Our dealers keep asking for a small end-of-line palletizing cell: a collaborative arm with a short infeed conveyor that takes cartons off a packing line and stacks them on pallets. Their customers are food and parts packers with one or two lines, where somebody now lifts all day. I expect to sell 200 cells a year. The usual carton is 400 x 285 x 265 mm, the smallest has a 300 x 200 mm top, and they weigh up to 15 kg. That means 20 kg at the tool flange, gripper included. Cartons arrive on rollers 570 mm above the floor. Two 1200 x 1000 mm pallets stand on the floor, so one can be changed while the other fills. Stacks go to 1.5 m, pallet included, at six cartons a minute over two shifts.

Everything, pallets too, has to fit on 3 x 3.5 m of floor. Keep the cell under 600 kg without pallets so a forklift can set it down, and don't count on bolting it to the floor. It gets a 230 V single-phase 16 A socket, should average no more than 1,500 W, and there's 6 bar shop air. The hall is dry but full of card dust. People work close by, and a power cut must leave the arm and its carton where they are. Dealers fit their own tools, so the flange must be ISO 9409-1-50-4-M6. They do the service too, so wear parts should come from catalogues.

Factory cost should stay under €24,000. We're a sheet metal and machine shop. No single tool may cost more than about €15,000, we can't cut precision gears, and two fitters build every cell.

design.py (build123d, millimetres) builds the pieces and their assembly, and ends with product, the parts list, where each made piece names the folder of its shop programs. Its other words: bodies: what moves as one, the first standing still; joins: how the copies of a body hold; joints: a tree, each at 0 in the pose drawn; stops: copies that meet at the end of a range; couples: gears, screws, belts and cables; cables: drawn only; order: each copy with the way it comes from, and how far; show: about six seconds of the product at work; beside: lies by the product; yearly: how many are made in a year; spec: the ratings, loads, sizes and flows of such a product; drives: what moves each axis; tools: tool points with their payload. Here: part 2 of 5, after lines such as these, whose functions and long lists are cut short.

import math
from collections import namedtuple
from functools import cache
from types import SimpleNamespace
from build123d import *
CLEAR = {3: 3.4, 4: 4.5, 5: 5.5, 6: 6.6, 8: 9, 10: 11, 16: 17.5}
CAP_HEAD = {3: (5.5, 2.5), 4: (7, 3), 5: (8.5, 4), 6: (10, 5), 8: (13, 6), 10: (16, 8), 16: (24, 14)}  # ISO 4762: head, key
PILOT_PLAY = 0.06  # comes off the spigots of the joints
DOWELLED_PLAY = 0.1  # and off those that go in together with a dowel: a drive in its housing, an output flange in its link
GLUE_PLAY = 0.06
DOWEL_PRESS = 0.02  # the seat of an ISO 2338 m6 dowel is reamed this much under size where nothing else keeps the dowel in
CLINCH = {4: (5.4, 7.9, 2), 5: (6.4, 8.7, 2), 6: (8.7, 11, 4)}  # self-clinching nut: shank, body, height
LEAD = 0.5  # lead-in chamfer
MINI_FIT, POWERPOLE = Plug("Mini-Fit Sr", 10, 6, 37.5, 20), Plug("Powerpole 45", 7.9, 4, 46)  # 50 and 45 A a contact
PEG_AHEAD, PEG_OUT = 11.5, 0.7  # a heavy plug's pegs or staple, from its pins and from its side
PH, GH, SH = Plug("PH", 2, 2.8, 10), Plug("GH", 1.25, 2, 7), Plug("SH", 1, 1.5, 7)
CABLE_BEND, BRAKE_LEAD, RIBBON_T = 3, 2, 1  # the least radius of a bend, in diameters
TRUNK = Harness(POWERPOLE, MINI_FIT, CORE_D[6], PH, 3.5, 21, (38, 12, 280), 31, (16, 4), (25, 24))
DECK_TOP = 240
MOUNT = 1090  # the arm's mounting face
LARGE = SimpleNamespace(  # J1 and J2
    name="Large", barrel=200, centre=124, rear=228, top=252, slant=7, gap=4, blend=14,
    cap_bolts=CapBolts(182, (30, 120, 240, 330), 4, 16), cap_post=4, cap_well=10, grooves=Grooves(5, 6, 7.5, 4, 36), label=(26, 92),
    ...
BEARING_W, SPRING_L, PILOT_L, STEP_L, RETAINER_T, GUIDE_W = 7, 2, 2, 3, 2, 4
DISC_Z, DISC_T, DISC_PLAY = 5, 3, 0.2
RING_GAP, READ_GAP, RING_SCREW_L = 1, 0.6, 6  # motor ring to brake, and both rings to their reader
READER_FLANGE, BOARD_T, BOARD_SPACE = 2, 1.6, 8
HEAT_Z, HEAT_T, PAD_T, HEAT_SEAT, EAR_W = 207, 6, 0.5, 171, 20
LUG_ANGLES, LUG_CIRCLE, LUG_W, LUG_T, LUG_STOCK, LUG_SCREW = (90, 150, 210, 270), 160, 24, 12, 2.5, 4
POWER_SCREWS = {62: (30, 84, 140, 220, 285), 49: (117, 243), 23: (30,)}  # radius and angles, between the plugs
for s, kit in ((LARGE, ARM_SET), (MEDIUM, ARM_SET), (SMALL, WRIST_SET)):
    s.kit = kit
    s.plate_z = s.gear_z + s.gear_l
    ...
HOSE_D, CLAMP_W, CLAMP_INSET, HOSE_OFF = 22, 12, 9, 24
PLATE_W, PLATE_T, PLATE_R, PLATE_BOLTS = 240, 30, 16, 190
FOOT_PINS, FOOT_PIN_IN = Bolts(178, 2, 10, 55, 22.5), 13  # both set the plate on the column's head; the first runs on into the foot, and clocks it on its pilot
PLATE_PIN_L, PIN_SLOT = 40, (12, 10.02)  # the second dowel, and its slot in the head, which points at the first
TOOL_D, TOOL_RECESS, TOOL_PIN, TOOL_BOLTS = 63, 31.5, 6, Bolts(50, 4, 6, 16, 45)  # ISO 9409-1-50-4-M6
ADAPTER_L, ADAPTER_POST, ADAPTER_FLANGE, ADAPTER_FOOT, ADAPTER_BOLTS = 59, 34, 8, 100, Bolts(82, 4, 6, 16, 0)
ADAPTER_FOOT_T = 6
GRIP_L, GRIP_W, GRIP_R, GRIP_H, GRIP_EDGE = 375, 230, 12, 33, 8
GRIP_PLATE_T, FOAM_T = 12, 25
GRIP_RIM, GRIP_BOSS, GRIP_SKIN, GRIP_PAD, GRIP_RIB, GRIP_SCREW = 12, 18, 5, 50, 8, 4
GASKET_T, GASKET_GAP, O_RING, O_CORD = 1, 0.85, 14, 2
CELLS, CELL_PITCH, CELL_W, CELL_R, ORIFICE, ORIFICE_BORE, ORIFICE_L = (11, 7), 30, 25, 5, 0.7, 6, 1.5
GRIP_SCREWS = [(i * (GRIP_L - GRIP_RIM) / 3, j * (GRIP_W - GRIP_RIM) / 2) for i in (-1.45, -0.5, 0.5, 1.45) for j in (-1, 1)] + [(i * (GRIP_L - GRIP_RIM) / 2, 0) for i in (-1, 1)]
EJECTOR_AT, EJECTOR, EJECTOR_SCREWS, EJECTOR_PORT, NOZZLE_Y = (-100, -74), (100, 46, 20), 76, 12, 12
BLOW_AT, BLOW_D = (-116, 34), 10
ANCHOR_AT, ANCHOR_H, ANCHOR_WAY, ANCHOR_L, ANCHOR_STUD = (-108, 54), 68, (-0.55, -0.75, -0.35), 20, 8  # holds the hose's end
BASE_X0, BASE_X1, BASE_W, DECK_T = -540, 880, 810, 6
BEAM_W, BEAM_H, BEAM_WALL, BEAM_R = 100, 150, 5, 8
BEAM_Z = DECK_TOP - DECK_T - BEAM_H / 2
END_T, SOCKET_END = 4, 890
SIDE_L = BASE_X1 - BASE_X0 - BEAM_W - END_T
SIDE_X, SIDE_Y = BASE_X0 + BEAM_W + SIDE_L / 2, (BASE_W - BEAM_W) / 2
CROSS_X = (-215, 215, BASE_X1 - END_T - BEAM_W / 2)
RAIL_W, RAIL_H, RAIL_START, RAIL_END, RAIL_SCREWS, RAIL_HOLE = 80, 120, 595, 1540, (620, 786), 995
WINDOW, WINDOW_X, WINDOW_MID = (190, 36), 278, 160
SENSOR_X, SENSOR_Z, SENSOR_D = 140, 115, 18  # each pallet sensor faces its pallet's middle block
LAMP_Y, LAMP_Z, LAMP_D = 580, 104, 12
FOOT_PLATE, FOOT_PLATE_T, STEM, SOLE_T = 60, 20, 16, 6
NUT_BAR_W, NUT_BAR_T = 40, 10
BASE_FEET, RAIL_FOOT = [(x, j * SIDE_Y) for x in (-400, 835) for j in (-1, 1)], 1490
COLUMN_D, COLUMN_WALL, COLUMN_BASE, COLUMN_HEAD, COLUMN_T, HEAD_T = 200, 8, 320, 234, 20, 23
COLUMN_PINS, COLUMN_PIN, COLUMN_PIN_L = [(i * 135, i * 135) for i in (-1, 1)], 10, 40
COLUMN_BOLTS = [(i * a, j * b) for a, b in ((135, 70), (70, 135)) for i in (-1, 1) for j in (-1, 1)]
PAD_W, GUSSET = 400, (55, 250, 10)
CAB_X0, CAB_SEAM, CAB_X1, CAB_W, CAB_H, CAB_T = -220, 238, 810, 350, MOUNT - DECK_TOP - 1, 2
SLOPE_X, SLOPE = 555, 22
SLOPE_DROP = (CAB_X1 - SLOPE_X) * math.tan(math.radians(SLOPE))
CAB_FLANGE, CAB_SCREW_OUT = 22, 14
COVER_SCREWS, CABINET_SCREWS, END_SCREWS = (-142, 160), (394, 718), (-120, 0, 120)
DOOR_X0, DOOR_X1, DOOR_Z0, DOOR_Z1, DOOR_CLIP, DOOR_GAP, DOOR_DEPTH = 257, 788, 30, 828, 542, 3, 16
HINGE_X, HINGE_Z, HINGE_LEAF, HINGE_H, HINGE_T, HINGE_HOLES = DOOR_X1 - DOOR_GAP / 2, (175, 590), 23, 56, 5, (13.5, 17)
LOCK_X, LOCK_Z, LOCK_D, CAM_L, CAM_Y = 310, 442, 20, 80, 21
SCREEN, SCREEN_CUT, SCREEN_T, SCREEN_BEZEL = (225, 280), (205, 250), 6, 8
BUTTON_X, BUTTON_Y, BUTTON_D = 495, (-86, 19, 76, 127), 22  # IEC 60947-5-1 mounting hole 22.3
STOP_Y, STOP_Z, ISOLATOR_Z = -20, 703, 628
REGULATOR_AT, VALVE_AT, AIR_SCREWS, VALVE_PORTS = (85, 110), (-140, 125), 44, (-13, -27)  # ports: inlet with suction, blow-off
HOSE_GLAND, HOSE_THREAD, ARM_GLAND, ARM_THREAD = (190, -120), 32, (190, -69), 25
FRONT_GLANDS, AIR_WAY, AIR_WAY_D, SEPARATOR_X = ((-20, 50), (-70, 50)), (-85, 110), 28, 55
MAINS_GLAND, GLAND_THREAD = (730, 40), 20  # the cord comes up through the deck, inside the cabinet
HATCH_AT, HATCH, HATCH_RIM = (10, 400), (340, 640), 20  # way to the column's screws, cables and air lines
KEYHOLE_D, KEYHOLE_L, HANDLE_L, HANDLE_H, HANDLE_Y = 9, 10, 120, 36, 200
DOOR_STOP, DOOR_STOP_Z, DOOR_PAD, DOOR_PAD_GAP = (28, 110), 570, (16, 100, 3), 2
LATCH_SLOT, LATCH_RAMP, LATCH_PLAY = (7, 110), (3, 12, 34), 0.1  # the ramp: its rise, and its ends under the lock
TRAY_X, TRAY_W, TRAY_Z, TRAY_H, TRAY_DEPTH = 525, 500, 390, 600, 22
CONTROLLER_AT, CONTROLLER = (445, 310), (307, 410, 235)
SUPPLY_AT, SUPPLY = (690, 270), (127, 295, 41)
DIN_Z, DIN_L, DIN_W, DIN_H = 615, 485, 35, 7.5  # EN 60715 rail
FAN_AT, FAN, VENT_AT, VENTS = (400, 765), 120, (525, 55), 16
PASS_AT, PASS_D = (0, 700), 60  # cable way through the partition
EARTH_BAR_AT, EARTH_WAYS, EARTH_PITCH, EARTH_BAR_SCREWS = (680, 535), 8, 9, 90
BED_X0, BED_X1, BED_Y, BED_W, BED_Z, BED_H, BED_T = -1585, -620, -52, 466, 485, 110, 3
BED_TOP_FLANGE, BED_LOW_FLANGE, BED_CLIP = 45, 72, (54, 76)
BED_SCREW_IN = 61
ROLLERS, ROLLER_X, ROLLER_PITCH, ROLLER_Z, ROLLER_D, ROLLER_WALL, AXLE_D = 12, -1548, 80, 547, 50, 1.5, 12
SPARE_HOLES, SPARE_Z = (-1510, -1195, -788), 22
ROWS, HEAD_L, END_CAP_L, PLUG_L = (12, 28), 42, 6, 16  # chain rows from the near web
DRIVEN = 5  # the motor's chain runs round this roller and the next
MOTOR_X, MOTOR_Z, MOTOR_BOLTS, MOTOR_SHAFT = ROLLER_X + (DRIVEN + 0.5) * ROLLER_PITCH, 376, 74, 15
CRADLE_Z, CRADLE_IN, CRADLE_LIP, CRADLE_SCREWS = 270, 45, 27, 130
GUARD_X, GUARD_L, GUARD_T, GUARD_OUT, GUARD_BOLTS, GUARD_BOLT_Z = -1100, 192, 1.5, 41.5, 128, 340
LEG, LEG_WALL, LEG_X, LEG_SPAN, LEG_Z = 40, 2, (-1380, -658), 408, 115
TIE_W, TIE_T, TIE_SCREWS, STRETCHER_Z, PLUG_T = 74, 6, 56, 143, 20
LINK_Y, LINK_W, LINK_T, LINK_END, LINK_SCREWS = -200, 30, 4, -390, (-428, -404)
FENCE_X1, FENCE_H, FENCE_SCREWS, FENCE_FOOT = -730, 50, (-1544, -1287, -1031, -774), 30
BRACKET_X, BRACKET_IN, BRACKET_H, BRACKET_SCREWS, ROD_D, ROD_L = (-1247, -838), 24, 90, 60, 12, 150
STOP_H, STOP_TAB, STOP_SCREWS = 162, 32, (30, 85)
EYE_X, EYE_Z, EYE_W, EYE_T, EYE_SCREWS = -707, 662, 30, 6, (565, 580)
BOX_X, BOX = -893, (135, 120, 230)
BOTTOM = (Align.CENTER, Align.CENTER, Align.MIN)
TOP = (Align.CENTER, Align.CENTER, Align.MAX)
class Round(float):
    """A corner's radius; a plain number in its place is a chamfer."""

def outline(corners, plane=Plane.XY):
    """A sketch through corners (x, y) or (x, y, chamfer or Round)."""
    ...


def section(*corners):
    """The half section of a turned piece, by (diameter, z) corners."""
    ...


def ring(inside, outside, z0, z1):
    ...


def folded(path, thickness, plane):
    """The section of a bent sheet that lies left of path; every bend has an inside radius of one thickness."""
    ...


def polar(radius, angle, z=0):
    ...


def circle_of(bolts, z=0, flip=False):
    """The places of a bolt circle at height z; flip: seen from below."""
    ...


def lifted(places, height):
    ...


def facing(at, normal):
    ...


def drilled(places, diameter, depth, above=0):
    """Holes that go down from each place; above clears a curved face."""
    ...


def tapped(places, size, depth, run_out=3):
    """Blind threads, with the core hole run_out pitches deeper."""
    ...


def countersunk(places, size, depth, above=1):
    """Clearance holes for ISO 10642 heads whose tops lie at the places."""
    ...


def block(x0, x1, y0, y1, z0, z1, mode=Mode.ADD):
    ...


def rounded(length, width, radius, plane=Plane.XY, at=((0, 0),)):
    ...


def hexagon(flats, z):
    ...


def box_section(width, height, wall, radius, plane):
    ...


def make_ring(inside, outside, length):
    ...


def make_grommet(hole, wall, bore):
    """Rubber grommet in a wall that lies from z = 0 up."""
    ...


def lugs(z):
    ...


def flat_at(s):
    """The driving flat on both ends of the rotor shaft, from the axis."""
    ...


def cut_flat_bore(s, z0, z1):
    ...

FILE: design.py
def make_bearing_plate(s):
    """Joins reducer, motor and housing, and holds the rotor's fixed bearing between its lip and the retainer."""
    k, rim, step, floor = s.kit, s.plate_z - PILOT_L, s.web_bore - DOWELLED_PLAY, s.case_z - PILOT_L
    lip, recess = k.bearing_d - 4, s.stator_d + 4
    with BuildPart() as plate:
        revolve(section((lip, s.plate_z), (s.spline_d + PILOT_PLAY, s.plate_z), (s.spline_d + PILOT_PLAY, rim, LEAD), (s.plate_d, rim, LEAD), (s.plate_d, s.web_z, LEAD), (step, s.web_z), (step, s.case_z, LEAD),
                        (recess, s.case_z, LEAD), (recess, floor), (k.bearing_d, floor, LEAD), (k.bearing_d, s.front_z), (lip, s.front_z)), Axis.Z)
        drilled(circle_of(s.spline, s.case_z), CLEAR[s.spline.size], s.case_z - s.plate_z)
        drilled(circle_of(s.mount, s.web_z), s.mount.size, s.web_z - rim)
        if s is LARGE:
            tapped(circle_of(k.retainer, floor), k.retainer.size, k.retainer.length)
        else:
            drilled(circle_of(k.retainer, floor), k.retainer.size, floor - s.plate_z)
        drilled([Pos(polar(s.mount.circle / 2, s.dowel_angle, s.web_z))], s.dowel - DOWEL_PRESS, s.web_z - rim)
    return plate.part


def make_retainer(k):
    """Clamps the front bearing's outer ring; it takes the wave generator's thrust, 470 N at the shoulder's peak."""
    with BuildPart() as retainer:
        revolve(ring(k.bearing_d - 4, k.retainer_d, 0, RETAINER_T), Axis.Z)
        countersunk(circle_of(k.retainer, RETAINER_T), k.retainer.size, RETAINER_T)
    return retainer.part


def motor_poles(s):
    """The motor's leads, in pitches from their middle."""
    return [k - (s.leads - 1) / 2 for k in range(s.leads)]


def lead_holes(s):
    """One for each lead."""
    return [Rot(0, 0, s.lead_angle + pole * s.lead_fan) * Pos(s.case_d / 2, 0, s.wall_z - s.lead_d / 2 - 2.5) * Rot(0, 90, 0) for pole in motor_poles(s)]


def case_wall(s):
    return (s.case_d - s.stator_d) / 2 + 1


def make_lead_grommet(s):
    return make_grommet(s.lead_d + 2, case_wall(s), s.lead_d)


def make_motor_case(s):
    """Holds the stator and the floating rear bearing, and centres the brake on its spigot."""
    k, nose, flange = s.kit, s.case_z - PILOT_L + 0.3, s.web_bore - 2
    seat, spigot, floor = s.stator_d + GLUE_PLAY, s.stator_d + 4 - PILOT_PLAY, s.wall_z + BEARING_W + SPRING_L
    pilot, end = k.brake_pilot - PILOT_PLAY, s.brake_z + PILOT_L
    with BuildPart() as case:
        revolve(section((seat, nose, LEAD), (spigot, nose, LEAD), (spigot, s.case_z), (flange, s.case_z, LEAD), (flange, s.case_z + s.case_flange, LEAD), (s.case_d, s.case_z + s.case_flange), (s.case_d, s.brake_z, LEAD),
                        (pilot, s.brake_z), (pilot, end, LEAD), (k.bearing_d - 6, end), (k.bearing_d - 6, floor), (k.bearing_d, floor), (k.bearing_d, s.wall_z, LEAD), (s.stator_d - 2, s.wall_z), (s.stator_d - 2, s.stack_z + s.stack), (seat, s.stack_z + s.stack)), Axis.Z)
        drilled(circle_of(s.spline, s.case_z + s.case_flange), CLEAR[s.spline.size], s.case_flange)
        drilled(circle_of(k.brake_bolts, s.brake_z), k.brake_bolts.size, k.rear_wall)
        drilled(lead_holes(s), s.lead_d + 2, case_wall(s) + 1)
    return case.part


def make_stator(s):
    z0, z1, coil = s.stack_z, s.stack_z + s.stack, s.stator_d - 8
    with BuildPart() as stator:
        revolve(section((s.stator_bore, z0 - s.winding, 1), (coil, z0 - s.winding, 1), (coil, z0), (s.stator_d, z0), (s.stator_d, z1), (coil, z1), (coil, z1 + s.winding, 1), (s.stator_bore, z1 + s.winding, 1)), Axis.Z)
    return stator.part


def rotor_seat(s):
    return math.floor(s.kit.bearing_ring)


def make_rotor(s):
    with BuildPart() as rotor:
        revolve(ring(rotor_seat(s) + GLUE_PLAY, s.stator_bore - 1, s.stack_z, s.stack_z + s.stack), Axis.Z)
    return rotor.part


def make_rotor_shaft(s):
    """Hollow; a flat at each end drives the wave generator, and the brake's hub with the motor ring."""
    k, seat, front = s.kit, rotor_seat(s), s.front_z + BEARING_W
    end, tail = s.ring_z + k.ring_l, s.wall_z + BEARING_W + 1
    with BuildPart() as shaft:
        revolve(section((k.shaft_bore, s.wave_z), (k.shaft - 1, s.wave_z, LEAD), (k.shaft - 1, s.plate_z - 1), (k.shaft, s.plate_z - 1 + LEAD), (k.shaft, front), (seat, front), (seat, s.stack_z - 3), (seat + 2, s.stack_z - 3),
                        (seat + 2, s.stack_z), (seat, s.stack_z), (seat, s.wall_z, 0.3), (k.shaft, s.wall_z), (k.shaft, tail - LEAD), (k.shaft - 1, tail), (k.shaft - 1, end, LEAD), (k.shaft_bore, end)), Axis.Z)
        block(flat_at(s), k.shaft, -k.shaft, k.shaft, s.wave_z, s.plate_z - 1, Mode.SUBTRACT)
        block(flat_at(s), k.shaft, -k.shaft, k.shaft, s.brake_z, end, Mode.SUBTRACT)
    return shaft.part


def make_inner_ring(bore, track, width):
    with BuildPart() as part:
        revolve(section((bore, 0), (track, 0), (track, 0.3 * width), (track - 0.22 * width, width / 2), (track, 0.7 * width), (track, width), (bore, width)), Axis.Z)
    return part.part


def make_outer_ring(track, outside, width):
    """With the row of balls, which runs in the inner ring's track."""
    bore = track + 0.5
    with BuildPart() as part:
        revolve(section((bore, 0), (outside, 0), (outside, width), (bore, width), (bore, 0.75 * width), (track - 0.2 * width, width / 2), (bore, 0.25 * width)), Axis.Z)
    return part.part


def make_wave_spring(k):
    return make_ring(k.bearing_d - 5.5, k.bearing_d - 0.5, SPRING_L)


def make_brake(k):
    """Magnet, springs and both pressure plates of a spring-applied brake, with its centring bore."""
    size, bore, slot, z0, z1 = k.brake_bolts.size, k.shaft + 8, k.disc_d + 1, DISC_Z - DISC_PLAY, DISC_Z + DISC_T + DISC_PLAY
    with BuildPart() as brake:
        revolve(section((k.brake_pilot, 0, 0.3), (k.brake_d, 0), (k.brake_d, k.brake_l, 0.3), (bore, k.brake_l), (bore, z1), (slot, z1), (slot, z0), (bore, z0), (bore, PILOT_L + 0.3), (k.brake_pilot, PILOT_L + 0.3)), Axis.Z)
        drilled(circle_of(k.brake_bolts, k.brake_l), CLEAR[size], k.brake_l)
        drilled(circle_of(k.brake_bolts, k.brake_l), CAP_HEAD[size][0] + 1, size + 1)
        drilled(circle_of(k.posts, k.brake_l), k.posts.size, 8)
    return brake.part


def make_brake_disc(s):
    """Its hub slides on the shaft's flat, up to the flat's end, and the motor ring keeps it there. The disc floats on the hub's splines"""
    k, hub, length = s.kit, s.kit.shaft + 5, s.ring_z - s.brake_z
    with BuildPart() as disc:
        revolve(section((0, 0), (hub, 0), (hub, DISC_Z), (k.disc_d, DISC_Z), (k.disc_d, DISC_Z + DISC_T), (hub, DISC_Z + DISC_T), (hub, length), (0, length)), Axis.Z)
        cut_flat_bore(s, 0, length)
    return disc.part


def make_encoder_reader(k):
    """Stands between both magnet rings and reads them. Its rim centres it on the brake, and its bearing centres the cable tube."""
    pilot, rim, room, roof = k.brake_d + PILOT_PLAY, k.brake_d + 3, k.dome_d - 6, RING_GAP + k.ring_l + READ_GAP
    back, seat = roof + 1 + GUIDE_W, k.guide_d + GLUE_PLAY / 2
    with BuildPart() as reader:
        revolve(section((room, 0), (pilot, 0), (pilot, -PILOT_L, 0.3), (rim, -PILOT_L), (rim, READER_FLANGE), (k.dome_d, READER_FLANGE), (k.dome_d, back, 1),
                        (seat, back, 0.3), (seat, roof + 1), (k.guide_d - 2, roof + 1), (k.guide_d - 2, roof), (room, roof)), Axis.Z)
        drilled(circle_of(k.posts, READER_FLANGE), CLEAR[k.posts.size], READER_FLANGE)
    return reader.part


def ring_screw(radius, z):
    """A place on the line of an encoder ring's set screw."""
    return Pos(radius, 0, z) * Rot(0, 90, 0)


def make_motor_ring(s):
    """Its set screw bears on the shaft's flat."""
    k, radius = s.kit, s.kit.dome_d / 2 - 4
    with BuildPart() as part:
        Cylinder(radius, k.ring_l, rotation=(0, 0, 180), align=BOTTOM)
        cut_flat_bore(s, 0, k.ring_l)
        drilled([ring_screw(radius, k.ring_l / 2)], k.ring_screw, radius - flat_at(s))
    return part.part


def make_output_ring(k):
    """Its collar bears on the inner ring of the cable tube's bearing; a set screw holds it."""
    bore, end = k.guide + 0.02, READ_GAP + k.ring_l
    with BuildPart() as part:
        revolve(section((bore, 0), (k.guide_ring, 0), (k.guide_ring, READ_GAP), (k.ring_d, READ_GAP), (k.ring_d, end), (bore, end)), Axis.Z)
        drilled([ring_screw(k.ring_d / 2, READ_GAP + k.ring_l / 2)], k.ring_screw, (k.ring_d - k.tube_bore) / 2)
    return part.part


def make_board(diameter, hole, screws):
    with BuildPart() as board:
        revolve(ring(hole, diameter, 0, BOARD_T), Axis.Z)
        drilled(lifted(screws, BOARD_T), 3.2, BOARD_T)
    return board.part


def make_logic_board(k):
    """The output ring turns in its hole."""
    return make_board(k.logic_d, k.logic_hole, circle_of(k.posts))


def power_screws(s):
    return [Pos(polar(radius, angle)) for radius, angles in POWER_SCREWS.items() for angle in angles] if s is LARGE else circle_of(s.kit.posts)


def make_power_board(s):
    return make_board(s.power_d, s.in_tube.hole, power_screws(s))


def lane(s, diameter, aside=0):
    """How far out a lead passes between boards and housing, if it lies so far aside of its plug's middle."""
    return math.sqrt(((s.bore - diameter) / 2 - 1.5) ** 2 - aside ** 2)


def sockets(s):
    """Each plug of a power board, with the place where its leads leave it toward +x."""
    angles, tube, branch = s.plug_angles | s.kit.plug_angles | {"motor": s.lead_angle}, s.in_tube, s.in_branch
    rim = {"motor": (s.motor_plug, s.lead_d, motor_poles(s)[-1] * s.motor_plug.pitch), "branch": (branch.branch_plug, branch.core, 0), "branch signal": (branch.signal_plug, branch.signal, 0),
           "brake": (GH, BRAKE_LEAD, 0), "link": (SH, RIBBON_T, 0)}
    places = {name: (plug, Pos(min(lane(s, d, aside) - CABLE_BEND * d, s.power_d / 2 + (2 if plug is MINI_FIT else 0)), 0)) for name, (plug, d, aside) in rim.items()}
    places["tube"] = tube.tube_plug, Pos(*tube.plug_at[:2]) * Rot(0, 0, tube.plug_at[2])
    places["tube signal"] = tube.signal_plug, Pos(tube.signal_at, 0) * Rot(0, 0, 180)
    return {name: (plug, Rot(0, 0, angles[name]) * place) for name, (plug, place) in places.items()}


def bundle(s):
    """Where plus, minus and the signal cable lie in the cable tube."""
    core, heading = s.in_tube.core, Rot(0, 0, s.plug_angles["tube"])
    return [(heading * Pos(x * core, y * core)).position for x, y in ((0.35, 0.6), (0.35, -0.6), (-0.7, 0))]


def make_harness_grommet(s):
    """Split grommet that grips each lead, so that the joint's twist stays off the plugs."""
    hole = s.in_tube.hole
    with BuildPart() as grommet:
        revolve(section((0, -2.5), (hole - 0.6, -2.5), (hole + 1.2, -0.5), (hole + 1.2, 0), (hole, 0), (hole, BOARD_T), (hole + 3, BOARD_T), (hole + 3, BOARD_T + 1.5), (0, BOARD_T + 1.5)), Axis.Z)
        for at, diameter in zip(bundle(s), (s.in_tube.core, s.in_tube.core, s.in_tube.signal)):
            with Locations(at):
                Hole(diameter / 2)
    return grommet.part


def cut_pin_windows(thickness):
    """Room under the power board for the grommet, and for the pins and pegs of its three heavy plugs."""
    with BuildSketch() as windows:
        Circle(TRUNK.hole / 2 + 3)
        for name, poles in (("motor", LARGE.leads), ("tube", 2), ("branch", 2)):
            plug, place = sockets(LARGE)[name]
            with Locations(place * Pos(-plug.length, 0)):
                RectangleRounded(12, (poles - 1) * plug.pitch + 7, 3)
                with Locations(*[(PEG_AHEAD, j * (poles * plug.pitch / 2 + PEG_OUT)) for j in (-1, 1)]):
                    Circle(3)
    extrude(windows.sketch, thickness, mode=Mode.SUBTRACT)


def make_heat_plate():
    """Takes the bridge's heat to the housing: 18 W at rated torque, through 0.6 K/W with pad and paste."""
    with BuildPart() as plate:
        with BuildSketch():
            Circle(LARGE.power_d / 2)
            with Locations(*lugs(0)):
                Rectangle(EAR_W, EAR_W)
            Circle(HEAT_SEAT / 2 - LEAD, mode=Mode.INTERSECT)
        extrude(amount=HEAT_T)
        cut_pin_windows(HEAT_T)
        drilled(lugs(HEAT_T), CLEAR[LUG_SCREW], HEAT_T)
        drilled(lifted(power_screws(LARGE), HEAT_T), 3, HEAT_T)
    return plate.part


def make_thermal_pad():
    """Filled silicone on glass cloth, 3 W/mK; it insulates the board's underside."""
    with BuildPart() as pad:
        Cylinder(LARGE.power_d / 2, PAD_T, align=BOTTOM)
        cut_pin_windows(PAD_T)
        drilled(lifted(power_screws(LARGE), PAD_T), CLEAR[3], PAD_T)
    return pad.part


# ================================================================ gripper
def make_adapter():
    """Spool between tool flange and gripper, from z = 0 down; its foot has holes for the key of the upper screws."""
    foot = ADAPTER_FOOT_T - ADAPTER_L
    with BuildPart() as adapter:
        revolve(section((0, -ADAPTER_L - 3), (TOOL_RECESS - PILOT_PLAY, -ADAPTER_L - 3, LEAD), (TOOL_RECESS - PILOT_PLAY, -ADAPTER_L), (ADAPTER_FOOT, -ADAPTER_L, LEAD), (ADAPTER_FOOT, foot, LEAD), (ADAPTER_POST, foot),
                        (ADAPTER_POST, -ADAPTER_FLANGE), (TOOL_D, -ADAPTER_FLANGE), (TOOL_D, 0, LEAD), (TOOL_RECESS - PILOT_PLAY, 0), (TOOL_RECESS - PILOT_PLAY, 4, LEAD), (0, 4)), Axis.Z)
        drilled(circle_of(TOOL_BOLTS), CLEAR[TOOL_BOLTS.size], ADAPTER_FLANGE)
        drilled([Pos(TOOL_BOLTS.circle / 2, 0)], TOOL_PIN - DOWEL_PRESS, ADAPTER_FLANGE)
        drilled(circle_of(TOOL_BOLTS, foot), 11, ADAPTER_FOOT_T)
        drilled(circle_of(ADAPTER_BOLTS, foot), CLEAR[ADAPTER_BOLTS.size], ADAPTER_FOOT_T)
    return adapter.part


EJECTOR_HOLES = [Pos(EJECTOR_AT[0] + i * EJECTOR_SCREWS / 2, EJECTOR_AT[1]) for i in (-1, 1)]
CHAMBER_X, CHAMBER_Y, FITTING_PAD = GRIP_L / 2 - GRIP_RIM, GRIP_W / 2 - GRIP_RIM, 10
# Pockets in the chamber's roof, (x0, x1, y0, y1); they leave metal for the threads of adapter, ejector, fitting and hose anchor
GRIP_POCKETS = [(GRIP_PAD, CHAMBER_X, -CHAMBER_Y, CHAMBER_Y), (-CHAMBER_X, -GRIP_PAD, EJECTOR_AT[1] + FITTING_PAD, BLOW_AT[1] - FITTING_PAD), (-CHAMBER_X, -GRIP_PAD, ANCHOR_AT[1] + FITTING_PAD, CHAMBER_Y),
                (GRIP_RIB - GRIP_PAD, GRIP_PAD - GRIP_RIB, GRIP_PAD, CHAMBER_Y), (GRIP_RIB - GRIP_PAD, GRIP_PAD - GRIP_RIB, -CHAMBER_Y, -GRIP_PAD)]


def make_gripper_body():
    """Vacuum chamber, open below; z = 0 is its top."""
    with BuildPart() as body:
        extrude(rounded(GRIP_L, GRIP_W, GRIP_R), -GRIP_H)
        fillet(body.edges().group_by(Axis.Z)[-1], GRIP_EDGE)
        extrude(rounded(GRIP_L - 2 * GRIP_RIM, GRIP_W - 2 * GRIP_RIM, GRIP_R, Plane.XY.offset(-GRIP_BOSS)), GRIP_BOSS - GRIP_H, mode=Mode.SUBTRACT)
        for x0, x1, y0, y1 in GRIP_POCKETS:
            extrude(rounded(x1 - x0, y1 - y0, GRIP_R, Plane.XY.offset(-GRIP_SKIN), [((x0 + x1) / 2, (y0 + y1) / 2)]), GRIP_SKIN - GRIP_BOSS, mode=Mode.SUBTRACT)
        drilled([Pos(0, 0)], TOOL_RECESS, 4)
        tapped(circle_of(ADAPTER_BOLTS), ADAPTER_BOLTS.size, 12)
        tapped(EJECTOR_HOLES, 4, 11)
        drilled([Pos(*EJECTOR_AT)], EJECTOR_PORT, GRIP_BOSS)
        drilled([Pos(*BLOW_AT)], BLOW_D, GRIP_BOSS)
        tapped([Pos(*ANCHOR_AT)], ANCHOR_STUD, 12, run_out=2)  # its floor shuts the vacuum chamber
        tapped([Pos(x, y, -GRIP_H) * Rot(180, 0, 0) for x, y in GRIP_SCREWS], GRIP_SCREW, 10)
    return body.part


def make_gripper_gasket():
    with BuildPart() as gasket:
        extrude(rounded(GRIP_L, GRIP_W, GRIP_R), GASKET_T)
        extrude(rounded(GRIP_L - 2 * GRIP_RIM, GRIP_W - 2 * GRIP_RIM, GRIP_R), GASKET_T, mode=Mode.SUBTRACT)
        with Locations(*GRIP_SCREWS):
            Hole(CLEAR[GRIP_SCREW] / 2)
    return gasket.part


def make_gripper_plate():
    """One restrictor for each cell, so that uncovered cells leak little."""
    cells = GridLocations(CELL_PITCH, CELL_PITCH, *CELLS).locations
    with BuildPart() as plate:
        extrude(rounded(GRIP_L, GRIP_W, GRIP_R), GRIP_PLATE_T)
        extrude(rounded(2 * CHAMBER_X, 2 * CHAMBER_Y, GRIP_R, Plane.XY.offset(GRIP_SKIN)), GRIP_PLATE_T, mode=Mode.SUBTRACT)
        drilled([p * Rot(180, 0, 0) for p in cells], ORIFICE_BORE, GRIP_SKIN - ORIFICE_L)
        drilled([p * Rot(180, 0, 0) for p in cells], ORIFICE, GRIP_PLATE_T)
        countersunk([Pos(x, y, 0.2) * Rot(180, 0, 0) for x, y in GRIP_SCREWS], GRIP_SCREW, GRIP_PLATE_T)
    return plate.part


def make_foam_pad():
    with BuildPart() as pad:
        extrude(rounded(GRIP_L, GRIP_W, GRIP_R), FOAM_T)
        with BuildSketch():
            with GridLocations(CELL_PITCH, CELL_PITCH, *CELLS):
                RectangleRounded(CELL_W, CELL_W, CELL_R)
        extrude(amount=FOAM_T, mode=Mode.SUBTRACT)
    return pad.part


def make_ejector():
    """Air comes in at +x and feeds two nozzle cartridges; they draw through the port below and blow out by the silencers at -x."""
    length, width, height = EJECTOR
    with BuildPart() as ejector:
        extrude(rounded(length, width, 3), height)
        with Locations(Pos(length / 2, NOZZLE_Y, height / 2) * Rot(0, 90, 0)):
            Cylinder(7, 12, align=BOTTOM)
        drilled([Pos(length / 2 + 12, NOZZLE_Y, height / 2) * Rot(0, 90, 0)], 8, length + 12)
        drilled([Pos(-length / 2, -NOZZLE_Y, height / 2) * Rot(0, -90, 0)], 8, length - 18)
        drilled([Rot(180, 0, 0)], EJECTOR_PORT, height / 2 + 5)
        revolve(ring(O_RING - 0.4, O_RING + 2.5 * O_CORD, 0, 0.8 * O_CORD), Axis.Z, mode=Mode.SUBTRACT)
        drilled([Pos(x, NOZZLE_Y, height / 2) * Rot(-90, 0, 0) for x in (0, length / 4)], 7, 2 * NOZZLE_Y)
        seats = [Pos(i * EJECTOR_SCREWS / 2, 0, height) for i in (-1, 1)]
        drilled(seats, CLEAR[4], height)
        drilled(seats, 8, 4)
    return ejector.part


def make_ejector_seal():
    with BuildPart() as seal:
        Torus((O_RING + O_CORD) / 2, O_CORD / 2)
    return seal.part


def make_push_fitting():
    with BuildPart() as fitting:
        extrude(hexagon(14, 0), 7)
        revolve(section((0, -8), (BLOW_D, -8), (BLOW_D, 7), (13, 7), (13, 18), (15, 18), (15, 20), (0, 20)), Axis.Z)
        Hole(3)
        drilled([Pos(0, 0, 20)], 8, 14)
    return fitting.part


ANCHOR_EYE = facing((0, 0, ANCHOR_H), ANCHOR_WAY)


def make_hose_anchor():
    """Clamps the hose's end, so that no pull reaches the air tubes. Its eye swivels on the post"""
    with BuildPart() as anchor:
        extrude(hexagon(13, 0), 6)
        revolve(section((0, -10), (ANCHOR_STUD, -10), (ANCHOR_STUD, 0), (10, 0), (10, ANCHOR_H - HOSE_D / 2), (0, ANCHOR_H - HOSE_D / 2)), Axis.Z)
        with Locations(ANCHOR_EYE):
            Cylinder(HOSE_D / 2 + 4, ANCHOR_L)
            Cylinder(HOSE_D / 2, 2 * ANCHOR_L, mode=Mode.SUBTRACT)
    return anchor.part


# ================================================================ base and column
def make_socket_beam():
    """The base's front beam, along y; the pallet rails slide into its ends."""
    with BuildPart() as beam:
        extrude(box_section(BEAM_W, BEAM_H, BEAM_WALL, BEAM_R, Plane.XZ), SOCKET_END, both=True)
        drilled([Pos(0, j * y, BEAM_H / 2) for y in RAIL_SCREWS for j in (-1, 1)], CLEAR[10], BEAM_WALL)
        drilled([facing((-BEAM_W / 2, j * LAMP_Y, LAMP_Z - BEAM_Z), (-1, 0, 0)) for j in (-1, 1)], LAMP_D, BEAM_WALL)
        drilled([facing((BEAM_W / 2, 0, 0), (1, 0, 0))], 20, BEAM_WALL)  # for the lamps' leads
    return beam.part


WINDOWS = [(WINDOW_MID - SIDE_X + i * WINDOW_X, 0) for i in (-1, 1)]


def make_side_beam(side):
    """The pallet sensor sits in the inner wall and looks out through a hole."""
    outer = Plane((0, side * BEAM_W / 2, 0), x_dir=(1, 0, 0), z_dir=(0, side, 0))
    with BuildPart() as beam:
        extrude(box_section(BEAM_W, BEAM_H, BEAM_WALL, BEAM_R, Plane.YZ), SIDE_L / 2, both=True)
        extrude(rounded(*WINDOW, 8, outer, WINDOWS), -BEAM_WALL, mode=Mode.SUBTRACT)
        for wall, diameter in ((-side, SENSOR_D), (side, SENSOR_D + 4)):
            drilled([facing((SENSOR_X - SIDE_X, wall * BEAM_W / 2, SENSOR_Z - BEAM_Z), (0, wall, 0))], diameter, BEAM_WALL)
        drilled([facing((x - SIDE_X, 0, -BEAM_H / 2), (0, 0, -1)) for x, _ in BASE_FEET[::2]], CLEAR[STEM], BEAM_WALL)
    return beam.part


def make_cross_beam():
    with BuildPart() as beam:
        extrude(box_section(BEAM_W, BEAM_H, BEAM_WALL, BEAM_R, Plane.XZ), BASE_W / 2 - BEAM_W, both=True)
    return beam.part


def make_plate(length, width, thickness, radius, hole=0):
    with BuildPart() as plate:
        extrude(rounded(length, width, radius), thickness)
        if hole:
            Hole(hole / 2)
    return plate.part


def make_beam_end():
    return make_plate(BEAM_W, BEAM_H, END_T, BEAM_R)


def make_rail_end():
    return make_plate(RAIL_W, RAIL_H, END_T, BEAM_R)


def make_foot_plate():
    return make_plate(FOOT_PLATE, FOOT_PLATE, FOOT_PLATE_T, 5, STEM)


def make_rail():
    """Pallet rail along y, by its distance from the cell's middle."""
    with BuildPart() as rail:
        extrude(box_section(RAIL_W, RAIL_H, BEAM_WALL, BEAM_R, Plane.XZ.offset(RAIL_START)), RAIL_END - END_T - RAIL_START)
        drilled([Pos(0, -y, RAIL_H / 2) for y in (*RAIL_SCREWS, RAIL_HOLE)], CLEAR[10], BEAM_WALL)
        drilled([facing((0, -RAIL_FOOT, -RAIL_H / 2), (0, 0, -1))], CLEAR[STEM], BEAM_WALL)
    return rail.part


def make_nut_bar():
    """Welded under the rail's top wall, for its screws"""
    length = RAIL_HOLE + NUT_BAR_W / 2 - RAIL_START
    with BuildPart() as bar:
        block(-NUT_BAR_W / 2, NUT_BAR_W / 2, -length, 0, -NUT_BAR_T, 0)
        drilled([Pos(0, RAIL_START - y) for y in (*RAIL_SCREWS, RAIL_HOLE)], 10, NUT_BAR_T)
    return bar.part


SKIRT_Y = CAB_W / 2 + CAB_SCREW_OUT
COVER_HOLES = [(x, j * SKIRT_Y) for x in COVER_SCREWS for j in (-1, 1)] + [(CAB_X0 - CAB_SCREW_OUT, y) for y in END_SCREWS]
CABINET_HOLES = [(x, j * SKIRT_Y) for x in CABINET_SCREWS for j in (-1, 1)] + [(CAB_X1 + CAB_SCREW_OUT, y) for y in END_SCREWS]
DECK_WAY = (330, 0)  # sensor and lamp leads


def make_deck():
    with BuildPart() as deck:
        extrude(rounded(BASE_X1 - BASE_X0, BASE_W, 5, at=[((BASE_X0 + BASE_X1) / 2, 0)]), -DECK_T)
        drilled([Pos(*p) for p in COLUMN_BOLTS], CLEAR[16], DECK_T)
        drilled([Pos(*p) for p in COLUMN_PINS], COLUMN_PIN, DECK_T)
        drilled([Pos(*p) for p in COVER_HOLES + CABINET_HOLES], 5, DECK_T)
        drilled([Pos(x, LINK_Y) for x in LINK_SCREWS], 6, DECK_T)
        drilled([Pos(*DECK_WAY)], 30, DECK_T)
        drilled([Pos(*MAINS_GLAND)], GLAND_THREAD, DECK_T)
    return deck.part


def make_column_pad():
    """Welded under the deck between two cross beams"""
    with BuildPart() as pad:
        extrude(rounded(2 * CROSS_X[1] - BEAM_W, PAD_W, 5), -COLUMN_T)
        drilled([Pos(*p) for p in COLUMN_BOLTS], 16, COLUMN_T)
        drilled([Pos(*p) for p in COLUMN_PINS], COLUMN_PIN, COLUMN_T)
    return pad.part


def make_column_base():
    with BuildPart() as plate:
        extrude(rounded(COLUMN_BASE, COLUMN_BASE, 10), COLUMN_T)
        drilled([Pos(*p, COLUMN_T) for p in COLUMN_BOLTS], CLEAR[16], COLUMN_T)
        drilled([Pos(*p, COLUMN_T) for p in COLUMN_PINS], COLUMN_PIN - DOWEL_PRESS, COLUMN_T)
        Hole(30)
    return plate.part


def make_column_tube():
    return make_ring(COLUMN_D - 2 * COLUMN_WALL, COLUMN_D, MOUNT - DECK_TOP - COLUMN_T - HEAD_T)


def make_column_head():
    """The arm's seat, faced, reamed and slotted after welding"""
    hole, slot = circle_of(FOOT_PINS, HEAD_T)
    with BuildPart() as plate:
        extrude(rounded(COLUMN_HEAD, COLUMN_HEAD, PLATE_R), HEAD_T)
        drilled([hole], FOOT_PINS.size, FOOT_PIN_IN + 2)
        with BuildSketch(Plane(slot)):
            SlotOverall(*PIN_SLOT, rotation=FOOT_PINS.first)
        extrude(amount=-FOOT_PIN_IN - 2, mode=Mode.SUBTRACT)
        with GridLocations(PLATE_BOLTS, PLATE_BOLTS, 2, 2):
            Hole(8)
        Hole(30)
    return plate.part


def make_gusset():
    width, height, thickness = GUSSET
    with BuildPart() as gusset:
        extrude(outline([(0, 0, 10), (width, 0), (width, 20), (12, height), (0, height)], Plane.XZ), thickness / 2, both=True)
    return gusset.part


def make_base_foot():
    with BuildPart() as foot:
        revolve(section((0, SOLE_T), (80, SOLE_T), (80, 18, 3), (40, 28), (STEM, 30), (STEM, 130), (0, 130)), Axis.Z)
        extrude(hexagon(22, 28), 12)
    return foot.part


def make_foot_sole():
    """Rubber keeps the cell from skidding when J1 brakes."""
    with BuildPart() as sole:
        revolve(section((0, 0), (78, 0, 1), (78, SOLE_T), (0, SOLE_T)), Axis.Z)
    return sole.part

def make_barrel_sensor(length):
    """M18 photocell; it looks along -z, and its lock nut bears at z = 0."""
    with BuildPart() as sensor:
        revolve(section((0, -14), (SENSOR_D, -14, 1), (SENSOR_D, length), (10, length), (10, length + 10), (0, length + 10)), Axis.Z)
        extrude(hexagon(24, 0), 4)
    return sensor.part


def make_lamp():
    with BuildPart() as lamp:
        revolve(section((0, -20), (LAMP_D, -20), (LAMP_D, 0), (16, 0), (16, 4, 2), (0, 4)), Axis.Z)
    return lamp.part


# ================================================================ cabinet; z = 0 is the deck's top
SCREEN_PLACE = Pos((SLOPE_X + CAB_X1) / 2, 0, CAB_H - SLOPE_DROP / 2) * Rot(0, SLOPE, 0)
SCREEN_HOLES = [p * Rot(180, 0, 0) for p in GridLocations(SCREEN_CUT[0] - 30, SCREEN_CUT[1] + 14, 2, 2).locations]
BEND = Round(2 * CAB_T)
FRONT = lambda y, z: Location(Plane((CAB_X0, y, z), x_dir=(0, -1, 0), z_dir=(-1, 0, 0)))
REAR = lambda y, z: Location(Plane((CAB_X1, y, z), x_dir=(0, 1, 0), z_dir=(1, 0, 0)))
NEAR = lambda x, z, y=-CAB_W / 2: Location(Plane((x, y, z), x_dir=(1, 0, 0), z_dir=(0, -1, 0)))
FAR = lambda x, z: Location(Plane((x, CAB_W / 2, z), x_dir=(-1, 0, 0), z_dir=(0, 1, 0)))
AIR_HOLES = [FRONT(y, z) * Pos(0, i * AIR_SCREWS / 2) * Pos(24, 0) for y, z in (REGULATOR_AT, VALVE_AT) for i in (-1, 1)]
HINGE_SCREWS = lambda side: [NEAR(HINGE_X + side * HINGE_HOLES[0], z + i * HINGE_HOLES[1]) for z in HINGE_Z for i in (-1, 1)]
FAN_HOLES = [FAR(*FAN_AT) * p for p in GridLocations(FAN - 15, FAN - 15, 2, 2).locations]
HATCH_PATTERN = GridLocations(HATCH[0] + HATCH_RIM, HATCH[1] + HATCH_RIM, 2, 2).locations
HATCH_HOLES = [FAR(*HATCH_AT) * p for p in HATCH_PATTERN]
TRAY_Y = CAB_W / 2 - CAB_T - TRAY_DEPTH
EARS = lambda at, size: [NEAR(at[0] + i * (size[0] / 2 - 20), at[1] + j * (size[1] / 2 + 8), TRAY_Y) for i in (-1, 1) for j in (-1, 1)]
DIN_HOLES = [NEAR(TRAY_X + i * (DIN_L / 2 - 12), DIN_Z, TRAY_Y) for i in (-1, 1)]
EARTH_BAR = NEAR(*EARTH_BAR_AT, TRAY_Y)
UNIT_HOLES = EARS(CONTROLLER_AT, CONTROLLER) + EARS(SUPPLY_AT, SUPPLY) + [EARTH_BAR * Pos(i * EARTH_BAR_SCREWS / 2, 0) for i in (-1, 1)]
HANDLE_HOLES = [Pos(i * HANDLE_L / 2, HANDLE_Y) * Rot(180, 0, 0) for i in (-1, 1)]


def make_cover_wrap():
    """Front and top of the column's cover."""
    with BuildPart() as wrap:
        extrude(folded([(CAB_SEAM - 1, CAB_H), (CAB_X0, CAB_H), (CAB_X0, CAB_T), (CAB_X0 - CAB_FLANGE, CAB_T)], CAB_T, Plane.XZ), CAB_W / 2 - CAB_T, both=True)
        extrude(rounded(COLUMN_HEAD + 3, COLUMN_HEAD + 3, PLATE_R + 1.5, Plane.XY.offset(CAB_H)), -CAB_T, mode=Mode.SUBTRACT)
        drilled([Pos(CAB_X0 - CAB_SCREW_OUT, y, CAB_T) for y in END_SCREWS], 6.6, CAB_T)
        drilled([Pos(*HOSE_GLAND, CAB_H)], HOSE_THREAD + 0.3, CAB_T)
        drilled([FRONT(*AIR_WAY)], AIR_WAY_D, CAB_T)
        drilled([Pos(*ARM_GLAND, CAB_H)], ARM_THREAD + 0.3, CAB_T)
        drilled([FRONT(*p) for p in FRONT_GLANDS], GLAND_THREAD + 0.3, CAB_T)
        drilled(AIR_HOLES, CLINCH[4][0], CAB_T)
    return wrap.part


def side_panel(corners, screws, side):
    x0, x1 = min(c[0] for c in corners), max(c[0] for c in corners)
    y = side * CAB_W / 2
    path = [(y + side * CAB_FLANGE, CAB_T), (y, CAB_T), (y, CAB_H)]
    extrude(folded(path[::side], CAB_T, Plane.YZ.offset(x0)), x1 - x0, dir=(1, 0, 0))
    extrude(outline(corners, Plane.XZ), CAB_W, both=True, mode=Mode.INTERSECT)
    drilled([Pos(x, side * SKIRT_Y, CAB_T) for x in screws], 6.6, CAB_T)


def make_cover_side(side):
    with BuildPart() as panel:
        side_panel([(CAB_X0, 0), (CAB_SEAM - 1, 0), (CAB_SEAM - 1, CAB_H), (CAB_X0, CAB_H, BEND)], COVER_SCREWS, side)
        if side > 0:
            extrude(rounded(*HATCH, 25, Plane(FAR(*HATCH_AT))), -CAB_T, mode=Mode.SUBTRACT)
            drilled(HATCH_HOLES, CLINCH[4][0], CAB_T)
    return panel.part


def make_hatch():
    """Hangs by two keyholes on its slackened top screws, and lifts off by its handle"""
    with BuildPart() as lid:
        extrude(rounded(HATCH[0] + 2 * HATCH_RIM, HATCH[1] + 2 * HATCH_RIM, 8), CAB_T)
        with Locations(*HATCH_PATTERN, *HANDLE_HOLES):
            Hole(CLEAR[5] / 2)
        with BuildSketch():
            with Locations(*[p * Pos(0, -KEYHOLE_L) for p in HATCH_PATTERN if p.position.Y > 0]):
                Circle(KEYHOLE_D / 2)
                Rectangle(CLEAR[5], KEYHOLE_L, align=(Align.CENTER, Align.MIN))
        extrude(amount=CAB_T, mode=Mode.SUBTRACT)
    return lid.part


def make_hatch_handle():
    with BuildPart() as handle:
        with BuildLine(Plane.XZ) as bow:
            FilletPolyline((-HANDLE_L / 2, 0), (-HANDLE_L / 2, HANDLE_H), (HANDLE_L / 2, HANDLE_H), (HANDLE_L / 2, 0), radius=12)
        with BuildSketch():
            with Locations((-HANDLE_L / 2, 0)):
                Circle(5)
        sweep(path=bow.line)
        drilled([Pos(0, -HANDLE_Y) * p for p in HANDLE_HOLES], 5, 10)
    return handle.part


CABINET_SIDE = [(CAB_SEAM + 1, 0), (CAB_X1, 0), (CAB_X1, CAB_H - SLOPE_DROP, BEND), (SLOPE_X, CAB_H, BEND), (CAB_SEAM + 1, CAB_H)]


def door_corners(inset):
    """The door opening, drawn in by inset."""
    x0, x1, z0, z1 = DOOR_X0 + inset, DOOR_X1 - inset, DOOR_Z0 + inset, DOOR_Z1 - inset
    clip = DOOR_CLIP - inset * math.tan(math.radians(SLOPE / 2))
    return [(x0, z0), (x1, z0), (x1, z1 - (x1 - clip) * math.tan(math.radians(SLOPE))), (clip, z1), (x0, z1)]


def make_door_frame():
    with BuildPart() as panel:
        side_panel(CABINET_SIDE, CABINET_SCREWS, -1)
        extrude(outline([(*c, Round(2)) for c in door_corners(0)], Plane.XZ), CAB_W, both=True, mode=Mode.SUBTRACT)
        drilled(HINGE_SCREWS(1), CLINCH[4][0], CAB_T)
    return panel.part


def make_cabinet_back():
    """With the fan's opening and the outlet vents"""
    with BuildPart() as panel:
        side_panel(CABINET_SIDE, CABINET_SCREWS, 1)
        drilled([FAR(*FAN_AT)], FAN - 6, CAB_T)
        drilled(FAN_HOLES, CLINCH[4][0], CAB_T)
        with BuildSketch(Plane(FAR(*VENT_AT))):
            with GridLocations(12, 0, VENTS, 1):
                SlotOverall(50, 6, rotation=90)
        extrude(amount=-CAB_T, mode=Mode.SUBTRACT)
    return panel.part


def make_cabinet_wrap():
    """Top, screen panel and end of the cabinet."""
    path = [(CAB_X1 + CAB_FLANGE, CAB_T), (CAB_X1, CAB_T), (CAB_X1, CAB_H - SLOPE_DROP), (SLOPE_X, CAB_H), (CAB_SEAM + 1, CAB_H)]
    with BuildPart() as wrap:
        extrude(folded(path, CAB_T, Plane.XZ), CAB_W / 2 - CAB_T, both=True)
        extrude(rounded(*SCREEN_CUT, 2, Plane(SCREEN_PLACE)), -CAB_T, mode=Mode.SUBTRACT)
        drilled([Pos(BUTTON_X, y, CAB_H) for y in BUTTON_Y] + [REAR(STOP_Y, z) for z in (STOP_Z, ISOLATOR_Z)], BUTTON_D + 0.3, CAB_T)
        drilled([SCREEN_PLACE * p for p in lifted(SCREEN_HOLES, CAB_T)], CLEAR[3], CAB_T)
        drilled([Pos(CAB_X1 + CAB_SCREW_OUT, y, CAB_T) for y in END_SCREWS], 6.6, CAB_T)
    return wrap.part


def make_partition():
    """Between column and controls. The lock's cam comes into its slot from below and rides up the ramp, which draws the door onto its pad"""
    (width, length), (rise, near, far) = LATCH_SLOT, LATCH_RAMP
    edge, z0, z1 = CAM_Y - LATCH_PLAY - CAB_W / 2, LOCK_Z - length / 2, LOCK_Z + length / 2
    with BuildPart() as wall:
        block(0, CAB_T, CAB_T - CAB_W / 2, CAB_W / 2 - CAB_T, 0, CAB_H - CAB_T)
        extrude(outline([(edge - rise, z0, Round(2)), (edge + width, z0, Round(2)), (edge + width, z1, Round(2)), (edge, z1, Round(2)), (edge, LOCK_Z - near), (edge - rise, LOCK_Z - far)], Plane.YZ), CAB_T, mode=Mode.SUBTRACT)
        drilled([facing((CAB_T, *PASS_AT), (1, 0, 0))], PASS_D, CAB_T)
    return wall.part


def make_door_stop():
    """Welded to the partition; the door shuts against its pad"""
    return make_plate(*DOOR_STOP, CAB_T, 2)


def make_door_pad():
    return make_plate(*DOOR_PAD, 1)


def make_door():
    """A pan with all five edges turned in."""
    face = Plane.XZ.offset(CAB_W / 2)
    corners = [face.from_local_coords(c) for c in door_corners(DOOR_GAP + BEND)]
    with BuildPart() as door:
        extrude(outline(door_corners(DOOR_GAP + BEND), face), CAB_T, dir=(0, 1, 0))
        for a, b in zip(corners, [*corners[1:], corners[0]]):
            along = (b - a).normalized()
            edge = Plane(a + along * 0.5, x_dir=Vector(0, 1, 0).cross(along), z_dir=along)
            sign = edge.y_dir.Y
            path = [(0, 0), (BEND * sign, 0), (BEND * sign, DOOR_DEPTH * sign)]
            extrude(folded(path, CAB_T, edge), (b - a).length - 1, dir=along)
        drilled(HINGE_SCREWS(-1), CLINCH[4][0], CAB_T)
        drilled([NEAR(LOCK_X, LOCK_Z)], LOCK_D + 0.3, CAB_T)
    return door.part


def make_hinge_leaf(side):
    """Lies on z = 0 with its pin along y; the frame's leaf (side 1) has both outer knuckles and the pin."""
    third, pin = HINGE_H / 6, Pos(0, 0, HINGE_T) * Rot(90, 0, 0)
    with BuildPart() as leaf:
        extrude(rounded(HINGE_LEAF - HINGE_T - 0.3, HINGE_H, 3, at=[(side * (HINGE_LEAF + HINGE_T + 0.3) / 2, 0)]), HINGE_T)
        for y0, y1 in ([(-3 * third, -third - 0.1), (third + 0.1, 3 * third)] if side > 0 else [(-third, third)]):
            block(0, side * 2 * HINGE_T, y0, y1, 0, HINGE_T)
            with Locations(Pos(0, (y0 + y1) / 2) * pin):
                Cylinder(HINGE_T - 0.1, y1 - y0)
        with Locations(pin):
            Cylinder(2 if side > 0 else 2.05, HINGE_H, mode=Mode.ADD if side > 0 else Mode.SUBTRACT)
        countersunk([Pos(side * HINGE_HOLES[0], i * HINGE_HOLES[1], HINGE_T - 0.1) for i in (-1, 1)], 4, HINGE_T)
    return leaf.part


def make_lock_body():
    with BuildPart() as body:
        with BuildSketch():
            SlotOverall(90, 30, rotation=90)
        extrude(amount=5)
        Cylinder(LOCK_D / 2, CAM_Y - 0.2, align=TOP)
        Hole(5.05)
    return body.part


def make_lock_handle():
    with BuildPart() as handle:
        with BuildSketch(Plane.XY.offset(5.1)):
            SlotOverall(64, 16, rotation=90)
        extrude(amount=6)
        with Locations((0, 0, 6)):
            Cylinder(5, CAM_Y + 6, align=TOP)
        block(-3.5, 3.5, -3.5, 3.5, -CAM_Y - 2.8, -CAM_Y)
        drilled([Pos(0, 0, -CAM_Y - 2.8) * Rot(180, 0, 0)], 5, 13)
    return handle.part


def make_lock_cam():
    with BuildPart() as cam:
        with BuildSketch(Plane.XY.offset(-CAM_Y)):
            with Locations((9 - (CAM_L + 9) / 2, 0)):
                SlotOverall(CAM_L + 9, 18)
            Rectangle(7.1, 7.1, mode=Mode.SUBTRACT)
        extrude(amount=-3)
    return cam.part


def make_panel_nut(thread, length=5):
    with BuildPart() as nut:
        extrude(hexagon(thread + 6, 0), length)
        Hole(thread / 2)
    return nut.part


def make_button():
    with BuildPart() as button:
        revolve(section((0, -45), (BUTTON_D, -45), (BUTTON_D, 0), (29, 0), (29, 10, 1), (23, 10), (23, 14, 1), (0, 14)), Axis.Z)
    return button.part


def make_halt_button():
    with BuildPart() as button:
        revolve(section((0, -45), (BUTTON_D, -45), (BUTTON_D, 0), (29, 0), (29, 10), (38, 10, 1), (38, 21, Round(4)), (0, 21)), Axis.Z)
    return button.part


def make_release_switch():
    """With the bow of its key."""
    with BuildPart() as switch:
        revolve(section((0, -45), (BUTTON_D, -45), (BUTTON_D, 0), (29, 0), (29, 12, 1), (0, 12)), Axis.Z)
        extrude(rounded(24, 8, 3, Plane.XY.offset(12)), 14)
    return switch.part


def make_stop_button():
    with BuildPart() as button:
        revolve(section((0, -55), (BUTTON_D, -55), (BUTTON_D, 0), (32, 0), (32, 14), (24, 14), (24, 20), (40, 20, 1), (40, 36, Round(8)), (0, 36)), Axis.Z)
    return button.part


def make_isolator_knob():
    with BuildPart() as knob:
        revolve(section((0, -12), (BUTTON_D, -12), (BUTTON_D, 0), (58, 0), (58, 22, 3), (0, 22)), Axis.Z)
        extrude(rounded(64, 64, 6), 6)
        extrude(rounded(12, 50, 4, Plane.XY.offset(22)), 14)
    return knob.part


def make_isolator_switch():
    """Screws onto the knob's barrel from inside"""
    with BuildPart() as switch:
        extrude(rounded(48, 48, 4), -55)
        drilled([Pos(0, 0)], BUTTON_D, 12)
    return switch.part


def make_screen():
    with BuildPart() as screen:
        extrude(rounded(*SCREEN, 6), SCREEN_T)
        fillet(screen.edges().group_by(Axis.Z)[-1], 3)
        extrude(rounded(SCREEN[0] - 2 * SCREEN_BEZEL, SCREEN[1] - 2 * SCREEN_BEZEL, 3, Plane.XY.offset(SCREEN_T)), -0.8, mode=Mode.SUBTRACT)
        extrude(rounded(SCREEN[0] - 50, SCREEN[1] - 40, 2, Plane.XY.offset(SCREEN_T)), -1.2, mode=Mode.SUBTRACT)
        extrude(rounded(SCREEN_CUT[0] - 0.4, SCREEN_CUT[1] - 0.4, 2), -36)
        drilled(SCREEN_HOLES, 3, 5)
    return screen.part


def make_air_bracket():
    block(-12, 32, -AIR_SCREWS / 2 - 7, AIR_SCREWS / 2 + 7, 0, 2)
    drilled([Pos(24, i * AIR_SCREWS / 2, 2) for i in (-1, 1)], CLEAR[4], 2)


def make_regulator():
    """Filter-regulator with its gauge, and the mist separator beside it; y is up, z out of the panel."""
    with BuildPart() as unit:
        make_air_bracket()
        block(-22, 16, -18, 22, 2, 46)
        with Locations(Pos(-3, 0, 26) * Rot(-90, 0, 0)):
            add(make_ring(0.1, 30, 56))
            Cylinder(17, 76, align=TOP)
        with Locations((-3, 2, 46)):
            Cylinder(20, 20, align=BOTTOM)
        block(16, SEPARATOR_X, -8, 12, 14, 38)
        block(SEPARATOR_X - 18, SEPARATOR_X + 18, -18, 22, 6, 46)
        with Locations(Pos(SEPARATOR_X, 0, 26) * Rot(-90, 0, 0)):
            Cylinder(9, 44, align=BOTTOM)
            Cylinder(17, 76, align=TOP)
        drilled([facing((SEPARATOR_X + 18, 2, 26), (1, 0, 0))], 8, SEPARATOR_X + 40)
    return unit.part


def make_valve():
    with BuildPart() as unit:
        make_air_bracket()
        block(-12, 12, -36, 14, 2, 34)
        block(-11, 11, 14, 48, 4, 32)
        drilled([facing((12, VALVE_PORTS[0], 22), (1, 0, 0))], 8, 24)
        drilled([facing((12, VALVE_PORTS[1], 22), (1, 0, 0))], 8, 12)
    return unit.part


def make_backplate():
    """Carries the controls"""
    x0, x1, back = TRAY_X - TRAY_W / 2, TRAY_X + TRAY_W / 2, TRAY_Y + TRAY_DEPTH
    with BuildPart() as tray:
        extrude(folded([(x0, back), (x0, TRAY_Y), (x1, TRAY_Y), (x1, back)], CAB_T, Plane.XY.offset(TRAY_Z)), TRAY_H / 2, both=True)
        drilled(UNIT_HOLES + DIN_HOLES, CLINCH[5][0], CAB_T)
    return tray.part


def make_eared_box(width, height, depth):
    """A control unit with mounting ears above and below"""
    with BuildPart() as unit:
        extrude(rounded(width, height, 3), depth)
        extrude(rounded(width, height + 32, 3), 2)
        with GridLocations(width - 40, height + 16, 2, 2):
            Hole(CLEAR[5] / 2)
    return unit.part


def make_din_rail():
    with BuildPart() as rail:
        hat = [(-DIN_W / 2, DIN_H), (-12.5, DIN_H), (-12.5, 1), (12.5, 1), (12.5, DIN_H), (DIN_W / 2, DIN_H), (DIN_W / 2, DIN_H - 1), (13.5, DIN_H - 1), (13.5, 0), (-13.5, 0), (-13.5, DIN_H - 1), (-DIN_W / 2, DIN_H - 1)]
        extrude(outline(hat, Plane.YZ), DIN_L / 2, both=True)
        drilled([Pos(i * (DIN_L / 2 - 12), 0, 1) for i in (-1, 1)], CLEAR[5], 1)
    return rail.part


def make_module(width, height, depth):
    """A unit that clips on the rail"""
    with BuildPart() as unit:
        block(-width / 2, width / 2, -height / 2, height / 2, 4, 0.7 * depth)
        block(-width / 2, width / 2, -height / 4, height / 4, 4, depth)
        block(-width, width, -DIN_W / 2, DIN_W / 2, DIN_H - 1, DIN_H, Mode.SUBTRACT)
        block(-width, width, 2 - DIN_W / 2, DIN_W / 2 - 2, 0, DIN_H, Mode.SUBTRACT)
    return unit.part


def make_fan():
    """Filter fan with its grille and mat; it blows into the cabinet"""
    with BuildPart() as fan:
        extrude(rounded(FAN, FAN, 6), 25)
        with BuildSketch():
            with GridLocations(0, 10, 1, 9):
                Rectangle(FAN - 36, 6)
        extrude(amount=25, mode=Mode.SUBTRACT)
        block(14 - FAN / 2, FAN / 2 - 14, 14 - FAN / 2, FAN / 2 - 14, 12, 18)  # the filter mat
        with GridLocations(FAN - 15, FAN - 15, 2, 2):
            Hole(CLEAR[4] / 2)
    return fan.part


def make_earth_bar():
    """One clamp for each earth wire"""
    with BuildPart() as bar:
        extrude(rounded(EARTH_BAR_SCREWS + 14, 12, 2), 2)
        extrude(rounded(EARTH_WAYS * EARTH_PITCH + 2, 12, 1), 12)
        with GridLocations(EARTH_BAR_SCREWS, 0, 2, 1):
            Hole(CLEAR[5] / 2)
        drilled([p * Pos(0, -6, 6) * Rot(90, 0, 0) for p in GridLocations(EARTH_PITCH, 0, EARTH_WAYS, 1).locations], 4, 8)
    return bar.part


def make_earth_lug():
    with BuildPart() as lug:
        with BuildSketch():
            with Locations((0, -6)):
                SlotOverall(22, 10, rotation=90)
            Circle(CLEAR[5] / 2, mode=Mode.SUBTRACT)
        extrude(amount=1)
    return lug.part


BED_TOP = BED_Z + BED_H
ROLLER_XS = [ROLLER_X + k * ROLLER_PITCH for k in range(ROLLERS)]
WEB = lambda side, x, z, out=0: Location(Plane((x, side * (BED_W / 2 + out), z), x_dir=(-side, 0, 0), z_dir=(0, side, 0)))
UNDER = lambda side, x, z=BED_Z: Pos(x, side * (BED_W / 2 - BED_SCREW_IN), z) * Rot(180, 0, 0)
TIE_XS = [x + i * TIE_SCREWS / 2 for x in LEG_X for i in (-1, 1)]
CRADLE_XS = [MOTOR_X + i * CRADLE_SCREWS / 2 for i in (-1, 1)]
BOX_XS = [BOX_X + i * (BOX[0] / 2 + 9) for i in (-1, 1)]
FENCE_HOLES = [Pos(x, BED_TOP_FLANGE - FENCE_FOOT + 9 - BED_W / 2, BED_TOP) for x in FENCE_SCREWS]
BRACKET_HOLES = [Pos(x + i * BRACKET_SCREWS / 2, BED_W / 2 - BRACKET_IN, BED_TOP) for x in BRACKET_X for i in (-1, 1)]
STOP_HOLES = lambda side, out=0: [WEB(side, BED_X1 + BED_T - STOP_TAB + 10, BED_Z + z, out) for z in STOP_SCREWS]
CRADLE_Y = CRADLE_IN - BED_W / 2
MOTOR_HOLES = [NEAR(MOTOR_X, MOTOR_Z, CRADLE_Y) * p for p in GridLocations(MOTOR_BOLTS, MOTOR_BOLTS, 2, 2).locations]
GUARD_HOLES = lambda out: [NEAR(GUARD_X + i * GUARD_BOLTS / 2, GUARD_BOLT_Z, CRADLE_Y - out) for i in (-1, 1)]
EYE_HOLES = [WEB(-1, EYE_X, z) for z in EYE_SCREWS]
# The holes that take clinch nuts, by the side of their channel, and in the chain cover.
NUT_HOLES = {side: STOP_HOLES(side) + [UNDER(side, x) for x in TIE_XS + CRADLE_XS] + more for side, more in ((-1, FENCE_HOLES[:1] + EYE_HOLES + [UNDER(-1, x) for x in BOX_XS]), (1, BRACKET_HOLES))}
COVER_NUT_HOLES = lifted(FENCE_HOLES[1:], -BED_T)


def make_channel(side):
    """Side of the roller bed; the near one houses the chains."""
    y = side * BED_W / 2
    path = [(y - side * BED_LOW_FLANGE, BED_Z), (y, BED_Z), (y, BED_TOP), (y - side * BED_TOP_FLANGE, BED_TOP)]
    clip_x, clip_z = BED_X0 + BED_CLIP[0], BED_Z + BED_CLIP[1]
    with BuildPart() as channel:
        extrude(folded(path[::side], BED_T, Plane.YZ.offset(BED_X0)), BED_X1 - BED_X0, dir=(1, 0, 0))
        extrude(outline([(BED_X0, BED_Z), (clip_x, BED_Z), (clip_x, BED_Z + 34), (BED_X0, clip_z)], Plane.XZ), BED_W, both=True, mode=Mode.SUBTRACT)
        drilled([WEB(side, x, ROLLER_Z) for x in ROLLER_XS], CLEAR[8], BED_T)
        drilled([WEB(side, x, ROLLER_Z - 3 + i * SPARE_Z) for x in SPARE_HOLES for i in (-1, 1)], CLEAR[8], BED_T)
        drilled(NUT_HOLES[side], CLINCH[6][0], BED_T)
        if side < 0:
            drilled(FENCE_HOLES[1:], CLEAR[6], BED_T)
            extrude(rounded(130, 16, 4, Plane.XY.offset(BED_Z), [(MOTOR_X, y + BED_T + ROWS[DRIVEN % 2])]), BED_T, mode=Mode.SUBTRACT)  # way of the drive chain
    return channel.part
